Subject: Small remote-controlled bomb disposal robot, 40 a year

Good morning,

Our bomb disposal teams need a light tracked robot with a gripper arm. It goes up to a suspect bag or parcel, looks at it, picks it up and sets it down elsewhere while the operator stays behind cover. Our present machines need a van. This one has to travel in an estate car and be loaded by two people.

For transport it must fit within 850 x 500 x 600 mm (length, width, height) and weigh no more than 45 kg. Anything that comes off for this must come off by hand. On site it should drive at 2.5 km/h or more, climb a 25° ramp and get over a 100 mm kerb.

The arm must carry 3 kg at full reach and pick things up from the floor at least 600 mm ahead of the tracks. It must also swing a load to either side without driving. The gripper should open to 100 mm and hold a 50 mm pipe. The operator needs pictures of the gripper and of the way ahead and behind, and an overview from at least 850 mm above the ground. That height may be set by hand before the job.

We control it by radio or, where radio is jammed, over at least 60 m of cable. It must run for 3 hours on a 24 V battery that we can change in the field. It works outdoors in rain and dust, to IP62. An emergency stop on the robot, which a palm or a boot can hit, must cut every drive while the pictures keep coming.

We expect to order 40 a year and can pay up to 40,000 euros each. How and where you have it made is up to you.

Kind regards,
Equipment procurement, bomb disposal service

**Design reasoning**

## What the jobs demand

Three cases size the robot:

- **Full reach.** 3 kg hangs from a straight arm.
- **The ramp.** I reckon with 39 kg. The slope pulls back 39 x 9.81 x sin 25° = 162 N, and I allow 38 N for rolling.
- **The car.** A long arm and a high camera must pack into 850 x 500 x 600 mm.

## Layout

| Question | Chosen | Weighed against it | Why the other loses |
|---|---|---|---|
| Crossing a kerb | tracks, front idler raised to 137 mm | four large wheels | axles above a 100 mm kerb need wheels well over 200 mm, which lift hull and arm |
| | fixed idlers | swinging front tracks | more drives and mass; the fixed idler's axle already stands above the kerb |
| Reach | two links that fold | one boom | 960 mm from shoulder to tips does not fit in 850 |
| Swinging a load aside | turret, ±100° | turning on the tracks | the brief rules out driving |
| Elbow drive | at the shoulder, with chains | at the elbow | 0.77 kg of motor and reducer 425 mm out adds 3.2 N m at the shoulder (the chains give part of that back) and blocks the cable's way through the elbow |
| High camera | telescopic mast that lifts off | fixed mast | it cannot give both 850 mm of view and 600 mm of transport height |

The forearm lies beside the link, so it can pass it and the elbow swings through 270°.

## Tracks

Each moulded rubber track is 60 mm wide, with 40 cleats and a middle row of guide teeth. Aramid cords on its pitch line take the pull. Twelve pockets in a 143 mm nylon sprocket drive the teeth. The pitch diameter is 147 mm, so 100 rpm gives π x 0.147 x 100 / 60 = 0.77 m/s, or 2.8 km/h.

The two rear road wheels on each side share a rocker that swings ±7°. Jack screws push the idlers 6 mm forward to tension the track and let them back 24 mm to lift it off.

## Torque, axis by axis

| Axis | Needs, N m | Rated / peak, N m | Drive |
|---|---|---|---|
| Track, each | 200 N / 2 x 0.0735 m = 7.4 | 9 / 20 | 120 W planetary, 36:1 |
| Turret | about 7 on a 6° side slope | 25 / 35 | 30 W planetary, 231:1, then 18:78 teeth |
| Shoulder | 3 x 9.81 x 0.931 = 27 for the load, about 55 with the arm | 64 / 107 | 40 W worm, 20:1, then strain wave, 100:1 |
| Elbow | 3 x 9.81 x 0.506 = 15, about 23 with the forearm | 28 / 57 | 40 W, 4:1, belt 15:45, strain wave, 100:1 |
| Wrist pitch | 3 x 9.81 x 0.231 = 6.8, plus the gripper | 13 / 20 | self-locking worm, 400:1, then 18:54 teeth |
| Wrist roll | 2.9 with the load 100 mm off its axis | 5 / 7 | 15 W planetary, 246:1 |

The arm's own weight is an estimate, to be checked on the first robot.

**Reducers.** Strain wave sets cost more than planetary ones. But 10 arc minutes of play at the shoulder would be 2.8 mm at the jaws.

**Chains.** The elbow's peak pulls 57 / 0.0281 = 2.0 kN, shared by two 05B-1 chains that each break at 4.4 kN.

**Link.** The 75 x 60 x 3 box has a section modulus of 16,800 mm³, or about 11,500 across its window, so even there 107 N m would bend it with only 9 MPa. The room for chains and cable inside sets its size.

**Bearings.** A crossed-roller ring, 35 x 95 x 15, carries the turret. The link turns on a 6812 and a 6805, the elbow shaft on two 6805.

**Knocks.** The turret's brake slips at 50 N m, which protects the arm from side knocks when it reaches forward.

**Jaws.** The spindle pushes with 1,400 N, 22 mm from each jaw's pivot, so each tip presses with 1,400 x 22 / 124 / 2 = 124 N. On a 50 mm pipe the jaws splay by about 12° each, which asks for friction of 0.22. I expect 0.7 from the rubber pads.

## Keeping it on its tracks

At full reach the load hangs 959 mm ahead of the front road wheels' contact, so 3 kg tips with 28 N m. The battery therefore lies at the very rear, over the track motors. I estimate tipping at about 4 kg on level ground. With 3 kg, a slope of more than 6° would rock it forward. The computer reads an inclinometer and shortens the reach. With the arm out it also limits the tracks to 0.1 m/s.

## Camera, cable and car

The mast draws out by 200 mm and puts the lens at about 958 mm. Its toe hooks under a latch, one knob holds its heel, and its leads part at a deck plug. Other cameras sit on the gripper, nose and rear deck.

The reel on the mast holds 75 m of cable. At their peak the tracks pull 2 x 20 / 0.0735 = 544 N. A stop sleeve rated at 1 kN keeps that pull off the slip ring.

## Power, wires and the stop

The 25.6 V, 11 Ah battery holds 282 Wh, or 94 W for 3 hours. Electronics, cameras, lamps and the camera head's motors take up to 32 W of that.

The stop button opens the contactor's coil circuit. Tracks, arm and gripper lose power and are held by brakes or self-locking drives, while computer and cameras have their own 12 V feed. The camera head's two small motors draw on that feed and would stay live, so a relay on the power board, with its coil beside the contactor's, cuts their 12 V. This runs on a core apart from the camera's: seven cores of 0.9 mm in a 0.6 mm sheath make 3 x 0.9 + 2 x 0.6 = 3.9 mm, so the mast's 4 mm lead has room for it, and the plug's 12 poles take these seven and the tether's two. A collar stands the button 29 mm behind the tracks, clear for a boot.

The arm's cables rise through the turret's centre and loop behind the shoulder. The forearm's cable then runs inside the link, winds on a drum and passes through the hollow elbow shaft. Slip rings feed the gripper and the reel.

## Making forty a year

The price decides much here. A mould of, say, 8,000 euros adds 200 euros to each robot in the first year, so the shoulder's pods, the guards and the camera cases are printed. Only tracks and tyres, which need their rubber shape, get moulds. Motors, reducers, drivers and cameras are bought. The link is raw box section: a liquid epoxy shim takes up its scatter, so its inside needs no machining.

| Pieces | Material | Process | What it asks of the shape |
|---|---|---|---|
| Belly, hood, battery tray | aluminium 5052 | laser, bend; belly and tray welded | one thickness, open bends |
| Side plates | aluminium 6061 | laser, weld | seats of stub axles and bogie pins reamed after welding |
| Towers, cheeks, forearm, wrist, jaws | aluminium 6061 | milled | open pockets, rounded corners |
| Wheels, drive housings | aluminium 6061 | turned | two chuckings |
| Elbow and wrist shafts | aluminium 7075 | turned | hollow, elbow and roll for cables |
| Turret and wrist gears, chain rollers | 42CrMo4 | turned, heat treated; gears hobbed | turret's seats and rollers' bores ground |
| Sprockets, rail plugs | PA6 | turned | room for swelling |
| Pods, guards, camera cases, cable drum | PA12 | nylon powder printing | thin shells for pods and drum guard |
| Tracks, tyres | natural rubber | moulded | rounded edges |

## Building it and getting at it later

1. Weld and paint the hull. Fit axles, electronics and both track drives.
2. Bolt the turret ring to the hood and close the hull.
3. Fit wheels, sprockets, tracks and rails.
4. Build the turret's disc with its drive, and the lower link, on the bench. Bolt on the disc and the right tower, set the link on that tower, then add the left tower, the shoulder's drive and the forearm with its wrist and gripper.
5. Latch on the mast and slide in the battery.

In the field, two knobs free the battery and the fuse box opens from outside. The chains are tensioned through a window in the link. A new elbow belt means taking off the left tower, and hood and rails come off only in the workshop.

## Against the brief

| Target | Verdict |
|---|---|
| 850 x 500 x 600 mm | met: at most 745 x 443 x about 540, mast off |
| 45 kg, loaded by two people | mass met by estimate: budget 35, pieces add up to about 39; to be weighed, and the lift to be tested |
| 2.5 km/h | met: 2.8 |
| 25° ramp | met for torque; grip to be tested |
| 100 mm kerb | idler axle at 137; to be tested |
| 3 kg at full reach | met for torque; tipping to be tested |
| 600 mm ahead, from the floor | met: about 640 to the middle of the pads, with the link just clear of the nose camera; a chain guard 5 mm deep would lift the link by 2° there and cost under 10 |
| Load to either side | swing met: 100°; tipping sideways to be tested |
| Jaws 100 mm, pipe 50 mm | opening met at the pads' front: 122, with 97 at their rear; hold on the pipe to be tested |
| Views, overview from 850 mm | met: four cameras, 958; the rear camera's plug stands beside it, behind its lens, as ahead of it plug and lead would cover part of the picture |
| Radio, 60 m of cable | cable met: 75 m; radio and antennas are fitted, their range is to be agreed with you and tested |
| 3 hours at 24 V | to be tested: holds up to 94 W on average |
| Battery changed in the field | met: two knobs; a spare battery needs its own door, or two screws moved over |
| IP62 | to be tested, for hull and sealed units |
| Stop | met: contactor and relay cut tracks, arm, gripper and the camera head's motors, and the pictures stay |
| 40,000 euros | not costed: quotes for the pieces and the hours of assembly have to be added up before release; printed pods and guards, raw link tube and bought drives serve it |

These weak spots stay open:

- The 6° slope limit at full reach and full load. There it is about to tip, so the computer shortens the reach whenever the arm points downhill, ahead or aside, and keeps the load within three quarters of what tips it, as on the level. Whether that shorter reach is enough on slopes is for you to say; if not, the rear needs ballast, for which the 45 kg leave at most about 6.
- Chains and pitch gear run in the open and need cleaning. They can draw in fingers, so the pitch gear and the chains' open run, along the top of the link and round the elbow, need screwed-on printed guards; their room beside the moving forearm and wrist, and over the nose camera, has to be worked out.
- The turret may turn only once the shoulder has lifted by 60°, or the elbow meets the mast.
- The shoulder's last 20° or so work only to the side of the nose, or the link meets the nose camera. The computer has to block this move and the turret's above, to be proved on the first robot.
- The rails stand 4 mm off the tracks, so they guard them but make poor lifting handles. So four webbing hand loops come with the robot, two for each rail. They are slung round it beside the posts for the lift and taken off for driving. Each bears 39 x 9.81 / 4 = 96 N, which at 82 mm from the hull bends a post's foot with 7.8 N m. Its screw, drawn to 6 kN, keeps the foot down to 13 N m, so an uneven lift may load one loop with 1.6 times its share.

The model that follows doesn't have the guards for chains and pitch gear, or the four hand loops, yet. No robot should be released to you before they are in.

design.py (build123d, millimetres) builds the pieces and their assembly, and ends with product, the parts list, where each made piece names the folder of its shop programs. Its other words: bodies: what moves as one, the first standing still; joins: how the copies of a body hold; joints: a tree, each at 0 in the pose drawn; stops: copies that meet at the end of a range; loops: pins that close a linkage; couples: gears, screws, belts and cables; cables: drawn only; order: each copy with the way it comes from, and how far; show: about six seconds of the product at work; along: threaded on before the wire is fixed; carries: the load of its use; yearly: how many are made in a year; spec: the ratings, loads, sizes and flows of such a product; drives: what moves each axis; tools: tool points with their payload. Part 1 of 6:

FILE: design.py
"""Small tracked bomb disposal robot with a folding arm, a camera mast and a tether reel."""

import math

from build123d import *


# ---------------------------------------------------------------- sizes
# x points forward, y to the left, z up; x = 0 lies at the middle road wheel.

# Hull
HULL_REAR, HULL_FRONT, HULL_BOTTOM, HULL_HALF = -305, 168, 45, 130
SIDE_T, SIDE_TOP, SIDE_NOSE = 6, 153, 248
BELLY_T, BELLY_R, GLACIS_FOOT, GLACIS_TOP = 3, 4, 120, 85
DECK, DECK_HALF, HOOD_SLOPE, HOOD_T, HOOD_R, HOOD_HEM = 190, 96, 40, 4, 5, 138
HOOD_REAR, HOOD_FRONT, HOOD_CHEEK, HOOD_SEAL_T, SEAL_FREE_T = -308, 172, 190, 1, 1.5
HOOD_SCREW_X, HOOD_SCREW_Z = (-160, -55, 50, 155), 145
DECK_SCREW, HOOD_BLOCK_T = (-290, 55), 8
BATTERY_SIZE, BATTERY_Y, BATTERY_FOOT, BATTERY_OUT, BATTERY_PLAY = (185, 140, 58), 20, 113, 30, 1  # it slides in at the rear, over the track motors
TRAY_T, TRAY_R, TRAY_H, TRAY_END_T, SOCKET_SIZE, SOCKET_SCREW_Y, POLE_Y = 2, 2, 44, 5, (36, 16), 26, 8
DOOR_WALL, DOOR_FLOOR, DOOR_FLANGE_T, DOOR_LAP, DOOR_KNOB_Y, DOOR_SCREW_Y, DOOR_HANDLE_FOOT = 4, 5, 6, 8, 91, 57, 6
PANEL_Y, STOP_BUTTON_Z, KEY_SWITCH_Z, PANEL_D = -101, 112, 152, 22
STOP_COLLAR_D, STOP_COLLAR_L, STOP_COLLAR_CIRCLE, STOP_THREAD_L = 36, 40, 28.5, 16
FUSE_BOX_Z, FUSE_BOX_SIZE, FUSE_SCREW_Y, FUSE_WAY_Z = 74, (130, 40, 28), 57, 65
BOARD_AT, BOARD_SIZE, BOARD_T, BOARD_INSET, STANDOFF_H = (5, -62), (110, 80), 1.6, 5, 8
BOARD_PLUGS = {"supply": (46, 12), "coil": (47, -14), "stop": (-47, -14), "computer": (-10, 32), "sensor": (-47, 12)}
UNITS = {"Computer": ((-96, 63), (70, 96, 28)), "Track driver": ((-96, -50), (60, 80, 26)), "Contactor": ((-185, -92), (38, 38, 48))}
UNIT_EAR, UNIT_EAR_T, PLUG, SMALL_PLUG = 12, 2, 10, 7

# Running gear
TRACK_Y, TRACK_W, BAND_T, CLEATS = 170, 60, 4, 40
CORDS_W, CORDS_T = 56, 1
CLEAT_H, CLEAT_BASE, CLEAT_TOP = 8, 19, 15
GUIDE_H, GUIDE_BASE, GUIDE_TOP, GUIDE_W, GUIDE_ROOM = 17, 16, 8, 10, 6
WHEEL_D, WHEEL_W, WHEEL_PITCH, RIM_D, TYRE_W = 110, 50, 124, 86, 17
DISH_D, DISH_DEPTH, WHEEL_HUB_D, WHEEL_HOLES, WHEEL_HOLE_D, WHEEL_HOLE_CIRCLE = 79, 7, 35, 8, 18, 55
WHEEL_Z = CLEAT_H + BAND_T + WHEEL_D / 2
SPROCKET_D, SPROCKET_LUGS, SPROCKET_HALF_W, SPROCKET_CAP_D = 143, 12, 28, 89
SPROCKET_HOLE_D, SPROCKET_HOLE_CIRCLE, SPROCKET_BORE, SPROCKET_SCREW_CIRCLE, SPROCKET_WEB = 16, 114, 62, 74, 14
CAP_GROOVE_D, CAP_GROOVE_Z, CAP_LEAD_IN = 83.8, (1.5, 6.2), 1  # for an O-ring 83 x 3.5, which still holds the cap when the nylon has grown with damp and heat
SPROCKET, IDLER = (-257, CLEAT_H + BAND_T + SPROCKET_D / 2), (300, 137)  # the rear tyre passes the sprocket by 3 at the end of the bogie's swing
DRIVE_FACE, DRIVE_D, DRIVE_FLANGE_D, DRIVE_SCREW_CIRCLE, DRIVE_MOTOR_CIRCLE = 122, 56, 80, 68, 44
DRIVE_BEARINGS, DRIVE_HUB, DRIVE_END = (27, 39), 55, 68  # from the motor's face
SHAFT_END, END_WASHER_T = DRIVE_END - 0.5, 3  # the drive shaft ends inside its hub, so that the end washer clamps hub, seal sleeve and inner rings to the shoulder
DRIVE_FLOAT = 0.2  # the outer 6002 stands off the housing's web, so that the hub screw does not press the balls
TRACK_MOTOR_D, TRACK_MOTOR_L, OUTLET_ANGLE, OUTLET_SIZE, OUTLET_AT = 52, 117, 30, (8, 9, 16), 92  # the lead's elbow lies ahead of and above the can, and ends this far behind the motor's face
BOGIE, ROCKER_T, ROCKER_GAP, BOGIE_BOSS_D, BOGIE_BOSS_L, BOGIE_PIN_D = (-62, 101), 6, 2, 26, 60, 14
BOGIE_STOP, BOGIE_SWING, BUFFER_D, BUFFER_L = 30, 7, 16, 9
STUB_SPIGOT_D, STUB_FOOT_D, BOGIE_FOOT_D, STUB_WASHER_T = 14, 26, 24, 4
AXLE_SEAT = HULL_HALF + ROCKER_GAP + ROCKER_T
ARM_T, ARM_ANGLE, ARM_L, ARM_W, ARM_BOLTS = 8, 15, 142, 36, (-84, -124)
ARM_TAKE_UP, ARM_SLACKEN = 6, 24  # forward to tension the track, back to lift its teeth over the wheels
JACK_X, JACK_L, JACK_T, JACK_SCREWS, JACK_SCREW_L = -66, 14, 20, (-11, 11), 80
CROSSBAR_D, NOSE_TOP, NOSE_HALF, GUSSET_L, GUSSET_T = 22, 169, 16, 58, 4
NOSE_PLATE_T, NOSE_PLATE_R, NOSE_PLATE_HALF, NOSE_PLATE_END, NOSE_PLATE_FOOT, NOSE_SCREW = 3, 4, 25, 322, 138, (14, 147)
RAIL_Y, RAIL_Z, RAIL_DIP, RAIL_D, RAIL_WALL, RAIL_ENDS = 212, 140, 1.6, 16, 3, (-310, 184)
RAIL_POSTS, RAIL_DROP, RAIL_TAB_T, RAIL_TAB_W, POST_D, RAIL_PLUGS = (-172, 62), 23, 4, 20, 14, (13, 37)

# Turret
TURRET_X, DISC_D, DISC_H, DISC_T, DISC_GAP = 61, 186, 19, 7, 1.5
MODULE, TURRET_TEETH, PINION_TEETH, PITCH_TEETH, GEAR_W, PINION_L = 1.25, 78, 18, 54, 10, 17
RING_SIZE, RING_CIRCLES, RING_SEAT_T, TURRET_GEAR_BORE = (35, 95, 15), (45, 83), 3, 72  # crossed-roller ring RU66
PINION_ANGLE = -24 * 360 / TURRET_TEETH
PINION_FLAT = PINION_ANGLE + 180 + 5.5 * 360 / PINION_TEETH  # to the rear, with a gap between teeth toward the gear
CAN_D, CAN_SCREW_CIRCLE, PEDESTAL_D, PEDESTAL_H, PEDESTAL_FLOOR, PEDESTAL_CIRCLE = 36, 28, 46, 43, 5, 41
HOUSING_H, HOUSING_SPIGOT_D, PEDESTAL_PILOT, TURRET_MOTOR_L = 16, 32, 1.5, 106
PILOT_RELIEF = 0.3  # under the pedestal's pilot, so that only the rim with the screws bears
UPPER_SEAT, PINION_SCREW_Z, PINION_BORE = 7, 4, 8.03  # above the turret disc: the upper 6902, and the pinion's set screw
ZERO_SENSOR, ZERO_ANGLE = 109, -145
TURRET_CABLES = ((7, -3.5), (4, 4.5))  # diameter and y in the bung

# Shoulder
SHOULDER, TOWER_IN, TOWER_OUT, TOWER_R = (152, 309), 47, 57, 44
FOOT_X, FOOT_OUT, FOOT_T, FOOT_SCREW_X, FOOT_SCREW_Y = (-84, -33), 74, 9, (-75, -42), 66
LEFT_HEEL, RIGHT_DOWELS, LEFT_DOWELS, DOWEL_D = -93, (-78, -24), (-87, -58), 4
DOWEL_DEPTH, DOWEL_SLOT_W, DOWEL_FLOAT = 7, DOWEL_D + 0.02, 0.5  # of two dowels one sits in a reamed hole, the other in a slot that points at it
POD_OUT, POD_R, POD_WALL, POD_CAP_D, POD_CAP_H, POD_SCREWS = 95, (43, 33), 2.5, 36, 5, ((-13, -42), (29, -28))
POD_CORNERS = ((2, -78), (22, -78))
LEFT_POD_CORNERS, LEFT_POD_SCREWS = ((-80, -28), (-80, -73), POD_CORNERS[1]), ((-72, -22), (-72, -80), (29, -24))
POD_GLAND, POD_PLUG, POD_LEADS = (-36, 78, 22), (15, 11), ((20, -12), (20, -55))
SPLINE_FACE, SPLINE_L, SPLINE_D, SPLINE_T, SPLINE_CIRCLE, FLEX_CIRCLE = 34.5, 29, 70, 7.5, 62, 24  # strain wave set, size 20
MOTOR_PLATE_T, WORM_BOX_CIRCLE, ENCODER_CIRCLE, FLEX_RELIEF = 5, 34, 43.5, (42, 54, 1.2)
POD_DRIVER_AT, POD_DRIVER_SIZE, JOINT_BORE, TRANSIT_T = (-16, -54), (84, 48, 22), 34, 7
POD_CABLES = {"power": (7, 1, 0), "signal": (4, 0, 0), "shoulder": (5, 1, 1), "turret": (4, 0, 1), "forearm": (5.5, 1, 2), "elbow": (4, 0, 2), "elbow encoder": (2.5, 0, 3)}  # diameter, row, place

# Lower link: in its own frame it runs from the shoulder along -x
LINK_L, LINK_RISE, LINK_H, LINK_W, LINK_WALL = 425, 7.4, 75, 60, 3
TUBE_START, TUBE_END, TUBE_MITRE, TONGUE_T = -48, -381, 28, 5
TONGUE_ENDS, TONGUE_GAP, TONGUE_LEAD_IN = (-100, -315), 0.4, 1  # the gap takes the extrusion's scatter of 0.5 and its round corners
CHEEK_R, CHEEK_OUT, EAR_IN, COVER_T, DRUM_R = 43, 46, 36, 3, 40
HANDLE_AT, HANDLE_D, HANDLE_RIBS = (19, 66), 22, 7
TONGUE_SCREWS = [(x, z) for x in (-60, -88) for z in (-22, 22)]
ELBOW_SCREWS, GUIDE_SCREWS = ([(x, z) for z in (-16, 16)] for x in (-328, -200))
TUBE_WAY, TURNBUCKLE_AT, WINDOW_SIZE, ENCODER_LEAD = (-66, 11), (-270, -8), (90, 32), (27 - LINK_L, 16)
TUBE_CABLES = ((5.5, -68, 13.5), (2.5, -63, 8.5))  # diameter, x and y in the grommet
PARTITION_X, PARTITION_Y, CABLE_Y, CABLE_DRUM_D = (-375, -110), (9, 10.5), 17.5, 50
SPACER_AT, ROLLERS, NIP_GUARD_END, ROLLER_ENTRY = (-390, -7), ((-16, 48.5), (-420, 41.5)), -21, 160
BELT_CENTRES, BELT_ANGLE, BELT_PITCH, BELT_TEETH, BELT_Y, BELT_TAKE_UP, BELT_CAP_D = 66, -72, 3, (15, 45), 35, 1.5, 32
ELBOW_MOTOR_D, ELBOW_MOTOR_L, ELBOW_MOTOR_CIRCLE, ELBOW_MOTOR_PILOT = 34, 70, 25, 12
UNIT_Y = (4.5, 34)  # flat strain wave unit, size 20
SHOULDER_HUB, ELBOW_HUB, HUB_FLOOR = 12, 18, 3  # where the wave generators' hubs end
CHAIN_PITCH, CHAIN_TEETH, CHAIN_Y, CHAIN_PLATE_H, CHAIN_ROLLER_D, TOOTH_W = 8, 22, (-16, 0), 7.1, 5, 2.8  # ISO 606 05B-1
CHAIN_HUB_D, TOOTH_H, TOOTH_RELIEF = 47.4, 2, (0.8, 3.5)  # ISO 606: the hub under 47.49, the tip above the pitch circle, and each side's taper toward it, deep and high
CHAIN_R = CHAIN_PITCH / 2 / math.sin(math.pi / CHAIN_TEETH)
WHEEL_BORE, WHEEL_CIRCLE = 29, 39
ROLLER_D, ROLLER_GROOVE_D, ROLLER_FLANGE_D, ROLLER_RIDGE_W, ROLLER_WAY, ROLLER_FLANGE_T = 21, 17, 25, 2.7, 9, 1
ROLLER_BUSH, ROLLER_WASHER_T, ROLLER_PIN_D, ROLLER_CORNER_R = (10, 12, 12), 0.5, 13, 1.5
ROLLER_ENDS = (CHAIN_Y[0] - ROLLER_WAY / 2 - ROLLER_FLANGE_T, CHAIN_Y[1] + ROLLER_WAY / 2 + ROLLER_FLANGE_T)
ROLLER_STOPS = (ROLLER_ENDS[0] - ROLLER_WASHER_T - 0.05, ROLLER_ENDS[1] + ROLLER_WASHER_T + 0.05)
LOCK_RING, LOCK_Y, LOCK_CIRCLE, THRUST_SPIGOT, THRUST_T = (24, 28, 6.3), 39, 36, 2.4, 6

# Forearm: in its own frame it runs from the elbow along +x
FORE_RISE, WRIST, FORE_H, FORE_TAIL, FORE_LOBE = 18, (272, 38), 76, -62, 33
FORE_Y, FORE_WALL, FORE_COVER_T, FORE_HUB, FORE_HUB_D, FORE_BOSS = (35, 71), 2.5, 1.5, 18, 44, 22
FORE_ROOT_T, FORE_ROOT_END, FORE_ROOT_R = 6, 32, 5  # the thick floor round the hub carries side loads on the gripper from the walls into the elbow shaft
FORE_DRIVER_SCREWS, FORE_DRIVER_SIZE, FORE_GROMMET = ((77, 66), (158, 10)), (90, 64, 12), (185, 28)
FORE_POSTS, FORE_CORNERS = ((45, 22), (205, 57)), ((305, 5), (305, 71), (-57, 71))

# Wrist and gripper: the origin lies on the pitch axis
WRIST_X, WRIST_Y, WRIST_HALF, PITCH_ANGLE, PITCH_GEAR_W, PITCH_GEAR_WEB = (-23, 46), (-21, 20), 24, -59, 9, 5
PITCH_FLANGE_CIRCLE, PITCH_BOX_SCREWS = 36, ((3, -15), (3, 11), (34, -15))
WRIST_POCKET, WRIST_POCKET_Y = (-10, 36, -13, 21), -2
ROLL_TEETH, ROLL_MOTOR_L, CASE_X, CASE_HALF, CASE_COVER_T = 40, 72, -45, 24.5, 5
CASE_SCREWS, CASE_END_SCREWS = [(y, z) for y in (-17, 16) for z in (-20, 20)], [(-59, z) for z in (-19, 19)]
GRIP_X, GRIP_HALF, GRIP_H, GRIP_T, GRIP_WALL_END = 52, 33, 16, 4, 117
GRIP_FLANGE_SCREWS = [(y, z) for y in (-15, 15) for z in (-8, 6)]
LID_SCREWS = [(x, y) for x in (59, 110) for y in (-28, 28)]
JAW_PIVOT, JAW_KNEE, JAW_TIP, JAW_H, JAW_TIP_H, JAW_OPEN = (132, 22), (156, 45), (256, 9), 15, 9, 28
JAW_HOLLOW, JAW_FACE, PAD_L, PAD_T, TIP_SCREW_Y = 7, 2.05, 26, 2, 5.6
NUT_X, NUT_PIN_D, SPINDLE_BLOCK_X, SPINDLE_L, SPINDLE_LEAD = 126, 5, 111, 33, 1
NUT_HALF, FORK_Z, FORK_W, FORK_L, FORK_ROOT = 5.5, (5.8, 8.7, 9), 16, 27, 10  # the inner fork's faces, and where the outer one begins
CAMERA_D, CAMERA_L, LAMP_D, GRIP_CAMERA_X, GRIP_LENS_Z, GRIP_LAMP = 16, 30, 12, (62, 118), 41, (24, 34)
GRIP_CAMERA_SCREWS, GRIP_LEAD, JAW_MOUNT = [(x, y) for x in (70, 104) for y in (-14, 14)], (85, 17), (160, 35)

# Mast, head and reel
MAST, MAST_D, MAST_WALL, MAST_Z = (-238, -100), 30, 2.3, (217, 617)
INNER_D, INNER_WALL, INNER_Z, MAST_TRAVEL = 25, 2, (375, 694), 200
MAST_COIL_TURNS = 24  # of the head's coiled lead inside the mast
BASE_X, BASE_Y, BASE_TOP, BASE_LIP = (-304, -148), (-125, -68), 212, (-114, 179)
BASE_SCREWS = [(x, -77) for x in (-285, -185, -160)]
SOCKET_X, SOCKET_HALF, SOCKET_TOP, SOCKET_FLANGE_T, SOCKET_SCREWS = (-262, -192), 20, 262, 9, ((-251, 256), (-203, 256))
TOE_T, FOOT_KNOB_AT, FOOT_LUG, MAST_LEAD_Z = 4, (-222, -66), (12, -56), 238
LATCH_SCREWS, LATCH_T, BASE_PLUGS = ((-251, 201), (-201, 201)), 3, ((-226, 192), (-170, 192))
COLLAR_Z, COLLAR_D, STOP_Z, LOWER_KNOB_Z, UPPER_KNOB_Z = (605, 631), 38, 611, 623, 683
GUIDE_CLAMP_Z, GUIDE_CLAMP_TURN, GUIDE_ANGLE, GUIDE_AT = 544, 43, 53, (-27, -15, 21)
EYE_BORE, EYE_D, EYE_COLLAR_L, EYE_SPIGOT_L, COIL_BORE, COIL_WIRE, COIL_PITCH, COIL_L = 9, 19, 9, 13, 13, 1.8, 5, 52
TIP_D, TIP_L, TIP_SPIGOT_L = 17, 10, 10
HEAD_Z, HEAD_TURN, HEAD_HALF, HEAD_Y, HEAD_BASE_H, HEAD_H, HEAD_CAP_D = 698, 137, 24, (-38, 22), 22, 95, 42
HEAD_SCREWS, HEAD_DRIVER_SCREWS = [(x, y) for x in (-19, 19) for y in (-33, 17)], [(-22, 80), (6, 80)]
HEAD_BEARINGS = (0, 8)
PAN_TEETH, PAN_GEAR_Z, PAN_GEAR_BORE, PAN_LEAD_D, HEAD_LEAD, HEAD_DRIVER_SIZE = 22, (16, 20), 12, 7, (6, 40), (38, 24, 7)  # module 1
TILT_Z, SMALL_MOTOR_L, SMALL_MOTOR_EARS, CAMERA_POD_W, POD_SCREW_Y = 76, 36, 17, 20, 4.5
REEL_Z, REEL_TURN, REEL_D, REEL_ENDS, REEL_FLANGE_T, REEL_DRUM_D, REEL_SCREW_CIRCLE = 351, -101, 172, (22, 92), 3, 60, 46
DRAG_WASHER, DRAG_WAVES, DRAG_FREE_H, DRAG_ROOM = (20.4, 31, 0.3), 3, 1.5, 0.8  # the wave washer is squeezed into the room between the spindle's shoulder and the drum
DRAG_SHOULDER = REEL_ENDS[0] + REEL_FLANGE_T - DRAG_ROOM
CRANK_R, CRANK_ANGLE, CRANK_L, TETHER_PLUG_ANGLE = 62, 66, 15, 50
TETHER_D, ANCHOR_AT, ANCHOR_SIZE, TETHER_WAY = 3.5, (-23, 85), (8, 10), ((-10, 12), (-23, 6), (-23, -26))

# Deck fittings
RADIO_AT, RADIO_SIZE = (-172, 42), (56, 48, 27)
REAR_CAMERA_AT, FRONT_CAMERA_X, NOSE_PLUG_X = (-238, 34), 262, 234
WHIP_AT, ANTENNA_AT, DECK_PLUG_AT = (-295, -97), (-243, 80), (-230, 2)  # the rear camera's plug stands behind its lens, out of the picture
WHIP_WAY, MAST_PLUG_AT = (-266, -84), (-268, -45)

# Standard parts
PITCH = {2.5: 0.45, 3: 0.5, 4: 0.7, 5: 0.8, 6: 1, 8: 1.25, 12: 1, 22: 1.5}
CLEAR = {2.5: 2.9, 3: 3.4, 4: 4.5, 5: 5.5, 6: 6.6, 8: 9}
KEY_FLATS = {2.5: 2, 3: 2.5, 4: 3, 5: 4, 6: 5, 8: 6}
CAP_HEAD, BUTTON_HEAD, NUT = {2.5: 4.5, 3: 5.5, 4: 7, 5: 8.5, 6: 10, 8: 13}, {3: 5.7, 4: 7.6, 5: 9.5, 6: 10.5, 8: 14}, {4: (7, 3.2), 5: (8, 4.7), 6: (10, 5.2)}
BEARING = {"688": (8, 16, 5), "6001": (12, 28, 8), "6002": (15, 32, 9), "6802": (15, 24, 5), "6804": (20, 32, 7), "6805": (25, 37, 7), "6812": (60, 78, 10), "6902": (15, 28, 7)}
SEAT_PRESS, BOND, PRINT_BOND = 0.02, 0.04, 0.2  # interference of an N7 seat; play for retaining compound, and for sealant in sintered nylon
SEAT = {number: (round(outer - SEAT_PRESS / (2 if outer < 20 else 1), 2), width) for number, (_, outer, width) in BEARING.items()}
WASHER, CLINCH_D = {5: (5.3, 1), 6: (6.4, 1.6)}, 6.4
CIRCLIP = {8: (7.6, 0.8, 0.9), 10: (9.6, 1, 1.3), 15: (14.3, 1, 1.3), 20: (19, 1.2, 1.3), 25: (23.9, 1.2, 1.3)}  # DIN 471: groove, thickness, groove width
CLIP_LUG = {8: 3.2, 10: 3.3, 15: 3.6, 20: 4, 25: 4.4}  # DIN 471: how far the lugs stand out of the groove

X, Y, Z = Vector(1, 0, 0), Vector(0, 1, 0), Vector(0, 0, 1)
CUT, KEEP = Mode.SUBTRACT, Mode.INTERSECT


# ---------------------------------------------------------------- sketches and features
def sin(angle):
    return math.sin(math.radians(angle))


def cos(angle):
    return math.cos(math.radians(angle))


def tan(angle):
    return math.tan(math.radians(angle))


def polar(radius, angle, centre=(0, 0)):
    return centre[0] + radius * cos(angle), centre[1] + radius * sin(angle)


def circle_of(count, diameter, start=0, centre=(0, 0)):
    return [polar(diameter / 2, start + 360 * k / count, centre) for k in range(count)]


def at_x(x, spots):
    return [(x, y, z) for y, z in spots]


def at_y(y, spots):
    return [(x, y, z) for x, z in spots]


def at_z(z, spots):
    return [(x, y, z) for x, y in spots]


def on(point, way, across=None):
    """The place at a point whose z axis looks along way."""
    way = Vector(way)
    return Location(Plane(point, x_dir=across or (Y if abs(way.X) > 0.9 else X - way * way.X), z_dir=way))


def wrap_edges(circles):
    """Tangents and arcs anticlockwise round (x, y, radius); radius 0 is a corner, a negative one a hollow."""
    normals = []
    for (ax, ay, ar), (bx, by, br) in zip(circles, circles[1:] + circles[:1]):
        normals.append(math.degrees(math.atan2(by - ay, bx - ax) + math.asin((ar - br) / math.hypot(bx - ax, by - ay))) - 90)
    edges = []
    for k, (x, y, r) in enumerate(circles):
        start, stop, (bx, by, br) = normals[k - 1], normals[k], circles[(k + 1) % len(circles)]
        sweep = (stop - start) % 360 - 360 * (r < 0)
        if r:
            edges.append(Edge.make_three_point_arc(*(polar(r, start + sweep * f, (x, y)) for f in (0, 0.5, 1))))
        edges.append(Edge.make_line(polar(r, stop, (x, y)), polar(br, stop, (bx, by))))
    return edges


def wrap(*circles):
    return Face(Wire(wrap_edges(list(circles))))


def outline(*corners):
    """A polygon through (x, y) or (x, y, corner radius)."""
    if sum(a[0] * b[1] - a[1] * b[0] for a, b in zip(corners, corners[1:] + corners[:1])) < 0:
        corners = corners[::-1]
    circles = []
    for k, corner in enumerate(corners):
        here, radius = Vector(corner[:2]), corner[2] if len(corner) > 2 else 0
        back, ahead = ((Vector(corners[j % len(corners)][:2]) - here).normalized() for j in (k - 1, k + 1))
        centre = here + (back + ahead) * (radius / abs(back.cross(ahead).Z) if radius else 0)
        circles.append((centre.X, centre.Y, math.copysign(radius, ahead.cross(back).Z)))
    return wrap(*circles)


def oblong(x0, x1, y0, y1, radius=0):
    return outline((x0, y0, radius), (x1, y0, radius), (x1, y1, radius), (x0, y1, radius))


def disc(diameter, centre=(0, 0)):
    return Face(Wire(Edge.make_circle(diameter / 2, Plane((*centre, 0)))))


def slot(a, b, width):
    return wrap((*a, width / 2), (*b, width / 2))


def dowel_slot(spot, angle=0):
    """It holds a dowel across its length only, and so takes up the scatter of the distance to the other one."""
    return slot(polar(-DOWEL_FLOAT, angle, spot), polar(DOWEL_FLOAT, angle, spot), DOWEL_SLOT_W)


def hexagon(flats):
    return outline(*circle_of(6, flats / cos(30)))


def flatted(diameter, flats, both=True):
    """A round with one or two flats, square to x."""
    return (disc(diameter) & oblong(-flats / 2 if both else -diameter, flats / 2 if both else flats - diameter / 2, -diameter, diameter)).face()


def bent_strip(corners, thickness, radius):
    """The section of a sheet whose outer face runs anticlockwise through the corners, or whose bends turn either way; radius is the inner one."""
    points = [Vector(c) for c in corners]
    ways = [(b - a).normalized() for a, b in zip(points, points[1:])]
    lefts = [Vector(-w.Y, w.X) for w in ways]
    outer, inner = [tuple(corners[0])], [tuple(points[0] + lefts[0] * thickness)[:2]]
    for k in range(1, len(points) - 1):
        left_turn = ways[k - 1].cross(ways[k]).Z > 0
        mitre = points[k] + (lefts[k - 1] + lefts[k]) * (thickness / (1 + lefts[k - 1].dot(lefts[k])))
        outer.append((*corners[k], radius + thickness * left_turn))
        inner.append((mitre.X, mitre.Y, radius + thickness * (not left_turn)))
    return outline(*outer, tuple(corners[-1]), tuple(points[-1] + lefts[-1] * thickness)[:2], *inner[::-1])


def gear_face(module, teeth, backlash=0.1):
    """Involute teeth of 20 degrees, the first on +x."""
    pitch = module * teeth / 2
    base, tip, root = pitch * cos(20), pitch + module, pitch - 1.25 * module

    def half(radius):
        angle = math.degrees(math.acos(min(base / radius, 1)))
        return 90 / teeth - math.degrees(backlash / 2 / pitch - tan(20) + tan(angle)) - 20 + angle

    low, edges = max(base, root + 0.3 * module), []
    for k in range(teeth):
        a, heel = 360 * k / teeth, half(low) + math.degrees(0.2 * module / root)
        rise, fall = ([polar(r, a + way * half(r)) for r in (low, (low + tip) / 2, tip)] for way in (-1, 1))
        edges += [Edge.make_line(polar(root, a - heel), rise[0]), Edge.make_three_point_arc(*rise), Edge.make_three_point_arc(rise[2], polar(tip, a), fall[2]),
                  Edge.make_three_point_arc(*fall[::-1]), Edge.make_line(fall[0], polar(root, a + heel)), Edge.make_line(polar(root, a + heel), polar(root, a + 360 / teeth - heel))]
    return Face(Wire(edges))


def plan(sketch, z0, z1, mode=Mode.ADD):
    """Extrudes a sketch in (x, y) from z0 to z1."""
    extrude(Plane.XY.offset(z0) * sketch, z1 - z0, dir=Z, mode=mode)


def side(sketch, y0, y1, mode=Mode.ADD):
    """Extrudes a sketch in (x, z) from y0 to y1."""
    extrude(Plane.XZ.offset(-min(y0, y1)) * sketch, abs(y1 - y0), dir=Y, mode=mode)


def front(sketch, x0, x1, mode=Mode.ADD):
    """Extrudes a sketch in (y, z) from x0 to x1."""
    extrude(Plane.YZ.offset(x0) * sketch, x1 - x0, dir=X, mode=mode)


def turned(*corners, mode=Mode.ADD):
    """Revolves (diameter, z) or (diameter, z, chamfer) about z."""
    points, profile = [Vector(c[0] / 2, c[1]) for c in corners], []
    for k, corner in enumerate(corners):
        ends = [points[k] + (points[j % len(points)] - points[k]).normalized() * corner[2] for j in (k - 1, k + 1)] if len(corner) > 2 else [points[k]]
        profile += [(p.X, p.Y) for p in ends]
    revolve(Plane.XZ * outline(*profile), Axis.Z, mode=mode)


def pins(spots, way, diameter, length, mode=Mode.ADD):
    with Locations(*(on(spot, way) for spot in spots)):
        Cylinder(diameter / 2, length, align=(Align.CENTER, Align.CENTER, Align.MIN), mode=mode)


def holes(spots, way, diameter, depth):
    pins(spots, way, diameter, depth, CUT)


def mouths(spots, way, diameter, size):
    """Lead-in chamfers or countersinks of 90 degrees on holes."""
    with Locations(*(on(spot, way) for spot in spots)):
        Cone(diameter / 2 + size, diameter / 2, size, align=(Align.CENTER, Align.CENTER, Align.MIN), mode=CUT)


def drilled(spots, way, diameter, depth):
    """Blind holes that end in the drill's point."""
    holes(spots, way, diameter, depth)
    with Locations(*(on(Vector(spot) + Vector(way) * depth, way) for spot in spots)):
        Cone(diameter / 2, 0, 0.3 * diameter, align=(Align.CENTER, Align.CENTER, Align.MIN), mode=CUT)


def tapped(spots, way, size, depth):
    """Blind threads, with the tap drill two pitches deeper."""
    holes(spots, way, size, depth)
    holes(spots, way, round(size - PITCH[size], 1), depth + 2 * PITCH[size])


def sunk(spots, way, size, depth):
    """Clearance holes for ISO 10642 heads."""
    holes(spots, way, CLEAR[size], depth)
    mouths(spots, way, CLEAR[size], (2.24 * size - CLEAR[size]) / 2)


def seat(spot, way, diameter, depth):
    """A bore with its lead-in."""
    holes([spot], way, diameter, depth)
    mouths([spot], way, diameter, 0.5)


def clip_groove(shaft, z, way=1):
    """Profile corners of a DIN 471 groove whose near flank lies at z."""
    groove, _, width = CIRCLIP[shaft]
    return [(shaft, z), (groove, z), (groove, z + way * width), (shaft, z + way * width)][::way]


# ---------------------------------------------------------------- frames and shared patterns
SIDES = (-1, 1)
TURRET = Pos(TURRET_X, 0, DECK)
TOWERS = Pos(SHOULDER[0], 0, SHOULDER[1])
LINK = TOWERS * Rot(0, LINK_RISE, 0)
FORE = Pos((LINK * Pos(-LINK_L, 0, 0)).position) * Rot(0, -FORE_RISE, 0)
HAND = Pos((FORE * Pos(WRIST[0], 0, WRIST[1])).position)
IDLER_ARM = Pos(IDLER[0], 0, IDLER[1]) * Rot(0, -ARM_ANGLE, 0)
RAIL = Pos(0, 0, RAIL_Z) * Rot(0, RAIL_DIP, 0)
HEAD = Pos(*MAST, HEAD_Z) * Rot(0, 0, HEAD_TURN)
REEL = on((*MAST, REEL_Z), (cos(REEL_TURN), sin(REEL_TURN), 0), (-sin(REEL_TURN), cos(REEL_TURN), 0))

FLOOR = HULL_BOTTOM + BELLY_T
HULL_IN = HULL_HALF - SIDE_T
HOOD_HALF = HULL_HALF + HOOD_SEAL_T + HOOD_T
HOOD_KNEE = DECK - (HOOD_HALF - DECK_HALF) * tan(HOOD_SLOPE)
HOOD_LINE = [(HOOD_HALF, HOOD_HEM), (HOOD_HALF, HOOD_KNEE), (DECK_HALF, DECK), (-DECK_HALF, DECK), (-HOOD_HALF, HOOD_KNEE), (-HOOD_HALF, HOOD_HEM)]
BELLY_LINE = [(HULL_REAR, DECK), (HULL_REAR, HULL_BOTTOM), (GLACIS_FOOT, HULL_BOTTOM), (HULL_FRONT, GLACIS_TOP), (HULL_FRONT, DECK)]
BATTERY_X, BATTERY_Z = (HULL_REAR - BATTERY_OUT, HULL_REAR - BATTERY_OUT + BATTERY_SIZE[0]), BATTERY_FOOT + BATTERY_SIZE[2] / 2
TRAY_END, TRAY_HALF, DOOR_FACE = BATTERY_X[1] + BATTERY_PLAY, BATTERY_SIZE[1] / 2 + BATTERY_PLAY + TRAY_T, HULL_REAR - HOOD_SEAL_T
TRAY_LINE = [(BATTERY_Y + s * TRAY_HALF, BATTERY_FOOT + z) for s, z in ((-1, TRAY_H), (-1, -TRAY_T), (1, -TRAY_T), (1, TRAY_H))]
NOSE_DECK = NOSE_TOP + NOSE_PLATE_T
NOSE_LINE = [(NOSE_PLATE_END, NOSE_DECK), (HULL_FRONT, NOSE_DECK), (HULL_FRONT, NOSE_PLATE_FOOT)]
WHEELS = [(-WHEEL_PITCH, WHEEL_Z), (0, WHEEL_Z), (WHEEL_PITCH, WHEEL_Z), IDLER]
WHEEL_IN = TRACK_Y - WHEEL_W / 2
AXLE_END = WHEEL_IN + WHEEL_W - DISH_DEPTH + 0.15  # end float: the screw clamps the axle, not the balls


def spots_in(frame, spots):
    """Where (x, z) of a frame lie in the hull's side view."""
    return [((p := (frame * Pos(x, 0, z)).position).X, p.Z) for x, z in spots]


HOOD_SCREWS = [(x, HOOD_SCREW_Z) for x in HOOD_SCREW_X]
DECK_SCREWS = [(DECK_SCREW[0], s * DECK_SCREW[1]) for s in SIDES]
DOOR_KNOBS, DOOR_SCREWS, BATTERY_SOCKET_SCREWS = ([(BATTERY_Y + s * y, BATTERY_Z) for s in SIDES] for y in (DOOR_KNOB_Y, DOOR_SCREW_Y, SOCKET_SCREW_Y))
FUSE_SCREWS, STOP_BUTTON_AT, KEY_SWITCH_AT = [(s * FUSE_SCREW_Y, FUSE_BOX_Z + 12) for s in SIDES], (PANEL_Y, STOP_BUTTON_Z), (PANEL_Y, KEY_SWITCH_Z)
STOP_COLLAR_SCREWS = circle_of(3, STOP_COLLAR_CIRCLE, 0, STOP_BUTTON_AT)
DRIVE_SCREWS = circle_of(6, DRIVE_SCREW_CIRCLE, 0, SPROCKET)
ARM_BOLT_SPOTS = spots_in(IDLER_ARM, [(x, 0) for x in ARM_BOLTS])
JACK_SPOTS = spots_in(IDLER_ARM, [(JACK_X, z) for z in JACK_SCREWS])
POST_SPOTS = spots_in(RAIL, [(x, -RAIL_DROP) for x in RAIL_POSTS])
STOP_SPOT = (BOGIE[0], BOGIE[1] - BOGIE_STOP)
NOSE_SCREWS = [(s * NOSE_SCREW[0], NOSE_SCREW[1]) for s in SIDES]
NOSE_GROMMET = (40, 150)
UNIT_STUDS = [(x, y + s * (size[1] + UNIT_EAR) / 2) for (x, y), size in UNITS.values() for s in SIDES]
BOARD_HOLES = [(a * (BOARD_SIZE[0] / 2 - BOARD_INSET), s * (BOARD_SIZE[1] / 2 - BOARD_INSET)) for a in SIDES for s in SIDES]
BOARD_POSTS = [(BOARD_AT[0] + x, BOARD_AT[1] + y) for x, y in BOARD_HOLES]
RING_INNER, RING_OUTER = (circle_of(8, d, 22.5) for d in RING_CIRCLES)
RING_TOP, MOTOR_FACE = -HOOD_T - RING_SEAT_T, DISC_H + HOUSING_H + PEDESTAL_FLOOR
PINION_AT = polar(MODULE * (TURRET_TEETH + PINION_TEETH) / 2, PINION_ANGLE)
FOOT_SCREWS = [(x + SHOULDER[0] - TURRET_X, s * FOOT_SCREW_Y) for s in SIDES for x in FOOT_SCREW_X]
TOWER_DOWELS = [(x, -(TOWER_IN + TOWER_OUT) / 2) for x in RIGHT_DOWELS] + [(x, FOOT_SCREW_Y) for x in LEFT_DOWELS]
DISC_DOWELS = [(x + SHOULDER[0] - TURRET_X, y) for x, y in TOWER_DOWELS]
TOWER_FOOT = DECK + DISC_H - SHOULDER[1]
SPLINE_HOLES, FLEX_SCREWS = circle_of(16, SPLINE_CIRCLE), circle_of(8, FLEX_CIRCLE)
SPLINE_SCREWS = SPLINE_HOLES[:12] + SPLINE_HOLES[15:]  # the worm lies over the other three
WORM_BOX_SCREWS = [polar(WORM_BOX_CIRCLE / 2, a) for a in (100, 180, 260)]
POD_DRIVER_HOLES = [(s * 34, s * 16) for s in SIDES]
POD_DRIVER_SCREWS = [(POD_DRIVER_AT[0] + x, POD_DRIVER_AT[1] - y) for x, y in POD_DRIVER_HOLES]
ELBOW, ELBOW_MOTOR_AT = (-LINK_L, 0), polar(BELT_CENTRES, BELT_ANGLE)
TUBE_IN, TUBE_IN_H = LINK_W / 2 - LINK_WALL, LINK_H / 2 - LINK_WALL
TONGUE_OUT, TONGUE_HALF = TUBE_IN - TONGUE_GAP, TUBE_IN_H - TONGUE_GAP
TONGUE_IN, COVER_IN = TUBE_IN - TONGUE_T, CHEEK_OUT - COVER_T
UNIT_SCREWS = [polar(SPLINE_CIRCLE / 2, BELT_ANGLE + s * a) for a in (60, 108, 156) for s in SIDES]
COVER_SCREWS = [polar(38.5, BELT_ANGLE + a) for a in (84, 132, 228, 276)] + [polar(55, BELT_ANGLE + s * 25) for s in SIDES]
COVER_DOWELS = [polar(38.5, BELT_ANGLE + s * 108) for s in SIDES]
ELBOW_MOTOR_SCREWS = circle_of(3, ELBOW_MOTOR_CIRCLE, BELT_ANGLE + 180, ELBOW_MOTOR_AT)
CHAIN_SCREWS, LOCK_SCREWS = circle_of(6, WHEEL_CIRCLE), circle_of(6, LOCK_CIRCLE)
PITCH_AT = polar(MODULE * (PITCH_TEETH + PINION_TEETH) / 2, PITCH_ANGLE)
PITCH_GEAR_SCREWS = circle_of(6, ENCODER_CIRCLE, PITCH_ANGLE - FORE_RISE, WRIST)
PITCH_ENCODER_TURN = PITCH_ANGLE - FORE_RISE + 30
PITCH_FLANGE_SCREWS = circle_of(4, PITCH_FLANGE_CIRCLE, 45)
ROLL_MOTOR_AT = (-ROLL_TEETH, 0)
CASE_PLUG_X = -40.5
SPINDLE_SCREWS = [(SPINDLE_BLOCK_X - 5, s * 15) for s in SIDES]
JAW_SLOT = math.degrees(math.atan2(JAW_PIVOT[0] - NUT_X, JAW_PIVOT[1]))
NUT_TRAVEL = round(JAW_PIVOT[0] - NUT_X + JAW_PIVOT[1] * tan(JAW_OPEN - JAW_SLOT), 1)
RADIO_SCREWS = [(RADIO_AT[0] + s * 20, RADIO_AT[1] + s * 16) for s in SIDES]
CAMERA_FEET = [(-9, -7), (9, 7)]
SENSOR_AT = polar(ZERO_SENSOR, ZERO_ANGLE, (TURRET_X, 0))
PAN_AT = (0, -PAN_TEETH)
PAN_SCREWS = [(s * SMALL_MOTOR_EARS, PAN_AT[1]) for s in SIDES]

# The sockets of each unit, as (point, way) in its own frame
PORTS = {
    "Computer": {name: ((x, y, UNITS["Computer"][1][2]), Z) for name, x, y in
                 (("radio", -18, -14), ("rear camera", -18, -27), ("mast", -18, -40), ("power", 24, -40), ("tracks", 24, -27), ("arm", 24, -14), ("front camera", 24, -1))},
    "Track driver": {name: ((x, y, UNITS["Track driver"][1][2]), Z) for name, x, y in (("CAN", 20, 30), ("left", 4, 32), ("right", 4, 18), ("minus", -16, -14), ("plus", -16, -30))},
    "Pod driver": {**{name: ((-POD_DRIVER_SIZE[0] / 2, 11.5 * (1.5 - place), 5.5 + 11 * row), -X) for name, (_, row, place) in POD_CABLES.items()},
                   "shoulder encoder": ((-24, -POD_DRIVER_SIZE[1] / 2, 11), -Y), "tool": ((POD_LEADS[1][0] - POD_DRIVER_AT[0], POD_DRIVER_AT[1] - POD_LEADS[1][1], POD_DRIVER_SIZE[2]), Z)},
    "Forearm driver": {**{name: ((28, y, FORE_DRIVER_SIZE[2]), Z) for name, y in (("pitch", 22), ("roll", 10), ("gripper", -2), ("encoder", -14))}, "arm": ((-FORE_DRIVER_SIZE[0] / 2, -6, 6), -X)},
    "Head driver": {name: ((x, -HEAD_DRIVER_SIZE[1] / 2, 3.5), -Y) for name, x in (("camera", -14), ("tilt", -5), ("mast", 4), ("pan", 13))},
}


# ---------------------------------------------------------------- hull
def hood_inside(gap):
    """The room under the hood, gap inside its outer face."""
    half, top = HOOD_HALF - gap, DECK - gap
    knee, edge = HOOD_KNEE - gap * tan(45 - HOOD_SLOPE / 2), DECK_HALF - gap * tan(HOOD_SLOPE / 2)
    radius = max(HOOD_R + HOOD_T - gap, 0)
    return outline((half, 0), (half, knee, radius), (edge, top, radius), (-edge, top, radius), (-half, knee, radius), (-half, 0))


def make_side_plate():
    with BuildPart() as part:
        side(outline((HULL_REAR, HULL_BOTTOM, 7), (GLACIS_FOOT + 8, HULL_BOTTOM, 20), (SIDE_NOSE, 104, 8), (SIDE_NOSE, 137, 8), (HOOD_CHEEK, SIDE_TOP, 5), (HULL_REAR, SIDE_TOP)), 0, SIDE_T)
        holes(at_y(0, [SPROCKET]), Y, DRIVE_D + 0.4, SIDE_T)
        side(slot(SPROCKET, polar(TRACK_MOTOR_D / 2 + OUTLET_SIZE[0] - 4.5, OUTLET_ANGLE, SPROCKET), OUTLET_SIZE[1] + 2), 0, SIDE_T, CUT)  # the motor's lead passes here, and the housing's flange covers it
        holes(at_y(0, [WHEELS[2], BOGIE]), Y, STUB_SPIGOT_D, SIDE_T)  # reamed after welding
        holes(at_y(0, [STOP_SPOT]), Y, 8, SIDE_T)
        holes(at_y(0, [*ARM_BOLT_SPOTS, *POST_SPOTS]), Y, 6, SIDE_T)
        holes(at_y(0, [*JACK_SPOTS, *DRIVE_SCREWS, *HOOD_SCREWS]), Y, 5, SIDE_T)
    return part.part


def round_battery(margin, radius):
    """The battery's end, in (y, z), with a margin."""
    y, z = BATTERY_SIZE[1] / 2 + margin, BATTERY_SIZE[2] / 2 + margin
    return oblong(BATTERY_Y - y, BATTERY_Y + y, BATTERY_Z - z, BATTERY_Z + z, radius)


def round_socket(margin):
    y, z = (size / 2 + margin for size in SOCKET_SIZE)
    return oblong(BATTERY_Y - y, BATTERY_Y + y, BATTERY_Z - z, BATTERY_Z + z, 3)


def make_belly():
    rear = HULL_REAR + BELLY_T
    with BuildPart() as part:
        side(bent_strip(BELLY_LINE, BELLY_T, BELLY_R), -HULL_HALF, HULL_HALF)
        front(hood_inside(HOOD_T + HOOD_SEAL_T), HULL_REAR, HULL_FRONT, KEEP)
        for s in SIDES:
            front(oblong(s * HULL_IN, s * HOOD_HALF, 0, SIDE_TOP), HULL_REAR, HULL_FRONT, CUT)  # the ears that remain are welded onto the side plates and close the corners
        holes(at_x(HULL_REAR, [KEY_SWITCH_AT]), X, PANEL_D + 0.5, BELLY_T)
        holes(at_x(HULL_REAR, [STOP_BUTTON_AT]), X, 10, BELLY_T)  # the stop button's lead
        holes(at_x(HULL_REAR, STOP_COLLAR_SCREWS), X, CLEAR[3], BELLY_T)
        holes(at_x(HULL_FRONT, NOSE_SCREWS), -X, CLEAR[5], BELLY_T)
        holes(at_x(HULL_FRONT, [NOSE_GROMMET]), -X, 10, BELLY_T)
        holes(at_z(HULL_BOTTOM, UNIT_STUDS), Z, 4, BELLY_T)
        holes(at_z(HULL_BOTTOM, BOARD_POSTS), Z, 4.2, BELLY_T)
        front(round_battery(BATTERY_PLAY, 5), HULL_REAR, rear, CUT)  # the battery comes out here
        holes(at_x(HULL_REAR, DOOR_KNOBS), X, CLINCH_D, BELLY_T)
        front(slot((-48, FUSE_WAY_Z), (48, FUSE_WAY_Z), 12), HULL_REAR, rear, CUT)  # the fuse box's terminals
        holes(at_x(HULL_REAR, FUSE_SCREWS), X, CLEAR[4], BELLY_T)
    return part.part

def make_hood():
    bend = HOOD_R + HOOD_T
    start = bend * tan(HOOD_SLOPE / 2)
    stop = (HOOD_HALF - DECK_HALF) / cos(HOOD_SLOPE) - bend * tan(45 - HOOD_SLOPE / 2)
    with BuildPart() as part:
        front(bent_strip(HOOD_LINE, HOOD_T, HOOD_R), HOOD_REAR, HOOD_CHEEK)
        plan(oblong(HOOD_FRONT, HOOD_CHEEK, -DECK_HALF, DECK_HALF), DECK - 10, DECK, CUT)
        for s in SIDES:
            slope = Plane((0, s * DECK_HALF, DECK), x_dir=X, z_dir=(0, s * sin(HOOD_SLOPE), cos(HOOD_SLOPE)))
            extrude(slope * outline((HOOD_FRONT, -s * 10), (HOOD_FRONT, s * start), (HOOD_CHEEK, s * stop), (HOOD_CHEEK, -s * 10)), 8, both=True, mode=CUT)
            holes(at_y(s * HOOD_HALF, HOOD_SCREWS), -Y * s, CLEAR[5], HOOD_T)
        holes([(TURRET_X, 0, DECK)], -Z, TURRET_GEAR_BORE + 0.4, HOOD_T)
        holes(at_z(DECK, [(TURRET_X + x, y) for x, y in RING_OUTER]), -Z, CLEAR[4], HOOD_T)
        holes(at_z(DECK, BASE_SCREWS), -Z, CLEAR[6], HOOD_T)
        holes(at_z(DECK, DECK_SCREWS), -Z, CLEAR[5], HOOD_T)
        holes(at_z(DECK, RADIO_SCREWS + [(REAR_CAMERA_AT[0] + x, REAR_CAMERA_AT[1] + y) for x, y in CAMERA_FEET]), -Z, CLEAR[3], HOOD_T)
        holes(at_z(DECK, [RADIO_AT]), -Z, 12, HOOD_T)  # within the radio's gasket
        holes(at_z(DECK, [WHIP_WAY]), -Z, 8, HOOD_T)
        holes(at_z(DECK, [ANTENNA_AT, DECK_PLUG_AT, MAST_PLUG_AT, SENSOR_AT]), -Z, 12.4, HOOD_T)
    return part.part


def make_hood_seal():
    with BuildPart() as part:
        front(hood_inside(HOOD_T) - hood_inside(HOOD_T + HOOD_SEAL_T) - oblong(-200, 200, -1, HOOD_HEM), HULL_REAR, HULL_FRONT)
        front(oblong(-200, 200, SIDE_TOP, DECK), HULL_REAR + 8, HULL_FRONT - 8, CUT)
        holes(at_y(-HOOD_HALF, HOOD_SCREWS), Y, 10.4, 2 * HOOD_HALF)
    return part.part


def make_battery_tray():
    with BuildPart() as part:
        front(bent_strip(TRAY_LINE, TRAY_T, TRAY_R), HULL_REAR + BELLY_T, TRAY_END)
    return part.part


def make_tray_end():
    (y0, top), (y1, _) = TRAY_LINE[0], TRAY_LINE[-1]
    arch = BATTERY_FOOT - 10
    with BuildPart() as part:
        front(outline((y0, FLOOR), (y0 + 14, FLOOR), (y0 + 14, arch, 10), (y1 - 14, arch, 10), (y1 - 14, FLOOR), (y1, FLOOR), (y1, top + 3, 3), (y0, top + 3, 3)), TRAY_END, TRAY_END + TRAY_END_T)
        front(round_socket(0.5), TRAY_END, TRAY_END + TRAY_END_T, CUT)
        holes(at_x(TRAY_END, BATTERY_SOCKET_SCREWS), X, 4, TRAY_END_T)
    return part.part


def make_hood_block():
    with BuildPart() as part:
        plan(oblong(HULL_REAR + BELLY_T - DECK_SCREW[0], 8, -9, 9, 1), -HOOD_BLOCK_T, 0)
        holes([(0, 0, 0)], -Z, 5, HOOD_BLOCK_T)
    return part.part


def door_face():
    y, z = BATTERY_SIZE[1] / 2 + BATTERY_PLAY + DOOR_LAP - 5, BATTERY_SIZE[2] / 2 + BATTERY_PLAY + DOOR_LAP - 5
    return wrap((*DOOR_KNOBS[0], 10), (BATTERY_Y - y, BATTERY_Z - z, 5), (BATTERY_Y + y, BATTERY_Z - z, 5), (*DOOR_KNOBS[1], 10), (BATTERY_Y + y, BATTERY_Z + z, 5), (BATTERY_Y - y, BATTERY_Z + z, 5))


def make_battery_door():  # it is screwed to the battery and draws it out
    back = BATTERY_X[0] - DOOR_FLOOR
    with BuildPart() as part:
        front(door_face(), DOOR_FACE - DOOR_FLANGE_T, DOOR_FACE)
        front(round_battery(BATTERY_PLAY + DOOR_WALL, 6 + DOOR_WALL), back, DOOR_FACE)
        front(round_battery(BATTERY_PLAY, 6), BATTERY_X[0], DOOR_FACE, CUT)
        holes(at_x(DOOR_FACE, DOOR_KNOBS), -X, CLEAR[5], DOOR_FLANGE_T)
        holes(at_x(back, DOOR_SCREWS), X, CLEAR[5], DOOR_FLOOR)
    return part.part


def make_door_seal():
    with BuildPart() as part:
        front(door_face() - round_battery(BATTERY_PLAY, 6), DOOR_FACE, DOOR_FACE + SEAL_FREE_T)  # as sold, so it is drawn into the rear wall by its squeeze
        holes(at_x(DOOR_FACE, DOOR_KNOBS), X, 10.4, SEAL_FREE_T)
    return part.part


def make_stop_collar():  # it stands the stop button out 18 beyond the door's knob and 29 beyond the track, where a palm or a boot strikes it
    core = PANEL_D - PITCH[PANEL_D]
    with BuildPart() as part:
        turned((core, 0), (STOP_COLLAR_D, 0), (STOP_COLLAR_D, STOP_COLLAR_L, 1), (core, STOP_COLLAR_L))
        holes([(0, 0, STOP_COLLAR_L)], -Z, PANEL_D, STOP_THREAD_L)  # M22 x 1.5
        tapped(at_z(0, circle_of(3, STOP_COLLAR_CIRCLE)), Z, 3, 8.5)
    return part.part


def make_power_board():
    with BuildPart() as part:
        plan(oblong(-BOARD_SIZE[0] / 2, BOARD_SIZE[0] / 2, -BOARD_SIZE[1] / 2, BOARD_SIZE[1] / 2), 0, BOARD_T)
        holes(at_z(0, BOARD_HOLES), Z, 3.2, BOARD_T)
    return part.part


# ---------------------------------------------------------------- idler arms and nose
def make_idler_arm():
    with BuildPart() as part:
        side(wrap((0, 0, 20), (4 - ARM_L, ARM_W / 2 - 4, 4), (4 - ARM_L, 4 - ARM_W / 2, 4)), 0, ARM_T)
        holes([(0, 0, 0)], Y, CLEAR[6], ARM_T)
        side(slot((min(ARM_BOLTS) - ARM_TAKE_UP, 0), (max(ARM_BOLTS) + ARM_SLACKEN, 0), 7), 0, ARM_T, CUT)
    return part.part


def make_jack_block():  # inside the side plate's nose; its screw pushes the crossbar
    with BuildPart() as part:
        side(oblong(-JACK_L / 2, JACK_L / 2, JACK_SCREWS[0] - 6, JACK_SCREWS[1] + 6, 2), -JACK_T / 2, JACK_T / 2)
        holes([(0, -JACK_T / 2, z) for z in JACK_SCREWS], Y, CLEAR[5], JACK_T)
        holes([(-JACK_L / 2, 0, 0)], X, 6, JACK_L)
    return part.part


def make_crossbar():
    with BuildPart() as part:
        pins([(0, 0, -HULL_HALF)], Z, CROSSBAR_D, 2 * HULL_HALF)
        for s in SIDES:
            tapped([(0, 0, s * HULL_HALF)], -Z * s, 6, 16)
    return part.part


def make_nose_block():
    top = NOSE_TOP - IDLER[1]
    with BuildPart() as part:
        side(wrap((0, 0, 16), (20, top - 2, 2), (-12, top - 2, 2)), -NOSE_HALF, NOSE_HALF)
        seat((0, NOSE_HALF, 0), -Y, CROSSBAR_D + 0.2, 2 * NOSE_HALF)
        tapped([(3, 0, top)], -Z, 6, 13)
    return part.part


def make_gusset():
    top = NOSE_TOP - IDLER[1] - CROSSBAR_D / 2 - 1
    with BuildPart() as part:
        front(outline((0, 0), (GUSSET_L, 0), (GUSSET_L, 2), (3, top), (0, top)), -GUSSET_T / 2, GUSSET_T / 2)
    return part.part


def make_nose_plate():
    with BuildPart() as part:
        side(bent_strip(NOSE_LINE, NOSE_PLATE_T, NOSE_PLATE_R), -NOSE_PLATE_HALF, NOSE_PLATE_HALF)
        plan(oblong(HULL_FRONT - 20, NOSE_PLATE_END, -NOSE_PLATE_HALF, NOSE_PLATE_HALF, 10), NOSE_PLATE_FOOT, NOSE_DECK, KEEP)
        holes(at_x(HULL_FRONT, NOSE_SCREWS), X, CLEAR[5], NOSE_PLATE_T)
        plan(slot((IDLER[0] + 3 - ARM_TAKE_UP, 0), (IDLER[0] + 3 + ARM_TAKE_UP, 0), 7), NOSE_TOP, NOSE_DECK, CUT)
        holes([(FRONT_CAMERA_X + x, y, NOSE_TOP) for x, y in CAMERA_FEET], Z, CLEAR[3], NOSE_PLATE_T)
        holes([(NOSE_PLUG_X, 0, NOSE_TOP)], Z, 12.4, NOSE_PLATE_T)
    return part.part


def camera_bore(lens):
    """The seat of a camera that looks along +x, and the way for its lead behind it."""
    holes([lens], -X, CAMERA_D + PRINT_BOND, CAMERA_L)
    holes([lens], -X, 6, CAMERA_L + 40)


def make_front_camera_case():
    with BuildPart() as part:
        side(outline((-16, 0), (14, 0), (19, 32, 6), (25, 36, 2), (25, 58, 3), (-9, 58, 3)), -13, 13)
        fillet(part.edges().filter_by(Axis.Y, reverse=True).filter_by_position(Axis.Z, 1, 60), 1.5)
        camera_bore((25, 0, 46))
        holes(at_z(0, CAMERA_FEET), Z, 2.3, 12)
    return part.part


def make_rear_camera_case():
    with BuildPart() as part:
        side(wrap((-18, 0, 0), (18, 0, 0), (9, 42, 9), (-9, 42, 9)), -15, 15)
        plan(oblong(2, 19, 11, 16), 4, 29, CUT)
        fillet(part.edges().filter_by(Axis.Y, reverse=True).filter_by_position(Axis.Z, 44, 60), 1.5)
        camera_bore((18, 0, 33))
        holes([(8, 15, 33)], -Y, 2.3, 8)
        holes(at_z(0, CAMERA_FEET), Z, 2.3, 12)
    return part.part


# ---------------------------------------------------------------- wheels and tracks
def make_wheel():
    outer, width = SEAT["6001"]
    half = [(24, DISH_DEPTH + width), (outer, DISH_DEPTH + width), (outer, DISH_DEPTH, 0.5), (DISH_D - 4, DISH_DEPTH), (DISH_D, 0), (RIM_D, 0, 0.5), (RIM_D, TYRE_W), (WHEEL_HUB_D, TYRE_W)]
    with BuildPart() as part:
        turned(*half, *((d, WHEEL_W - z, *rest) for d, z, *rest in half[::-1]))
        holes(at_z(0, circle_of(WHEEL_HOLES, WHEEL_HOLE_CIRCLE)), Z, WHEEL_HOLE_D, WHEEL_W)
    return part.part


def make_tyre():
    with BuildPart() as part:
        revolve(Plane.XZ * outline((RIM_D / 2 + 0.02, 0), (WHEEL_D / 2, 0, 3), (WHEEL_D / 2, TYRE_W, 3), (RIM_D / 2 + 0.02, TYRE_W)), Axis.Z)
    return part.part


def make_axle():  # a sleeve that its screw clamps to the rocker or idler arm; z = 0 lies at the inner bearing
    foot, end = (y - WHEEL_IN - DISH_DEPTH for y in (AXLE_SEAT, AXLE_END))
    with BuildPart() as part:
        turned((6.5, foot), (22, foot, 0.5), (22, -3, 0.5), (16.5, -3), (16.5, 0), (12, 0), (12, end, 0.5), (6.5, end))
    return part.part


def make_long_axle():  # its spigot sits in the side plate, and an M8 from inside the hull draws its foot home
    foot, end = (y - WHEEL_IN - DISH_DEPTH for y in (HULL_HALF, AXLE_END))
    start, spigot = foot - SIDE_T + 0.5, STUB_SPIGOT_D - 0.03
    with BuildPart() as part:
        turned((0, start), (spigot, start, 0.5), (spigot, foot), (STUB_FOOT_D, foot), (STUB_FOOT_D, -3, 0.5), (16.5, -3), (16.5, 0), (12, 0), (12, end, 0.5), (0, end))
        tapped([(0, 0, start)], Z, 8, 17.5)
        tapped([(0, 0, end)], -Z, 6, 14)
    return part.part


def make_hub_cap():
    with BuildPart() as part:
        turned((CLEAR[6], 0), (16.5, 0), (16.5, 1), (32, 1), (32, 3), (20, 7), (11, 7), (11, 4), (CLEAR[6], 4))
    return part.part
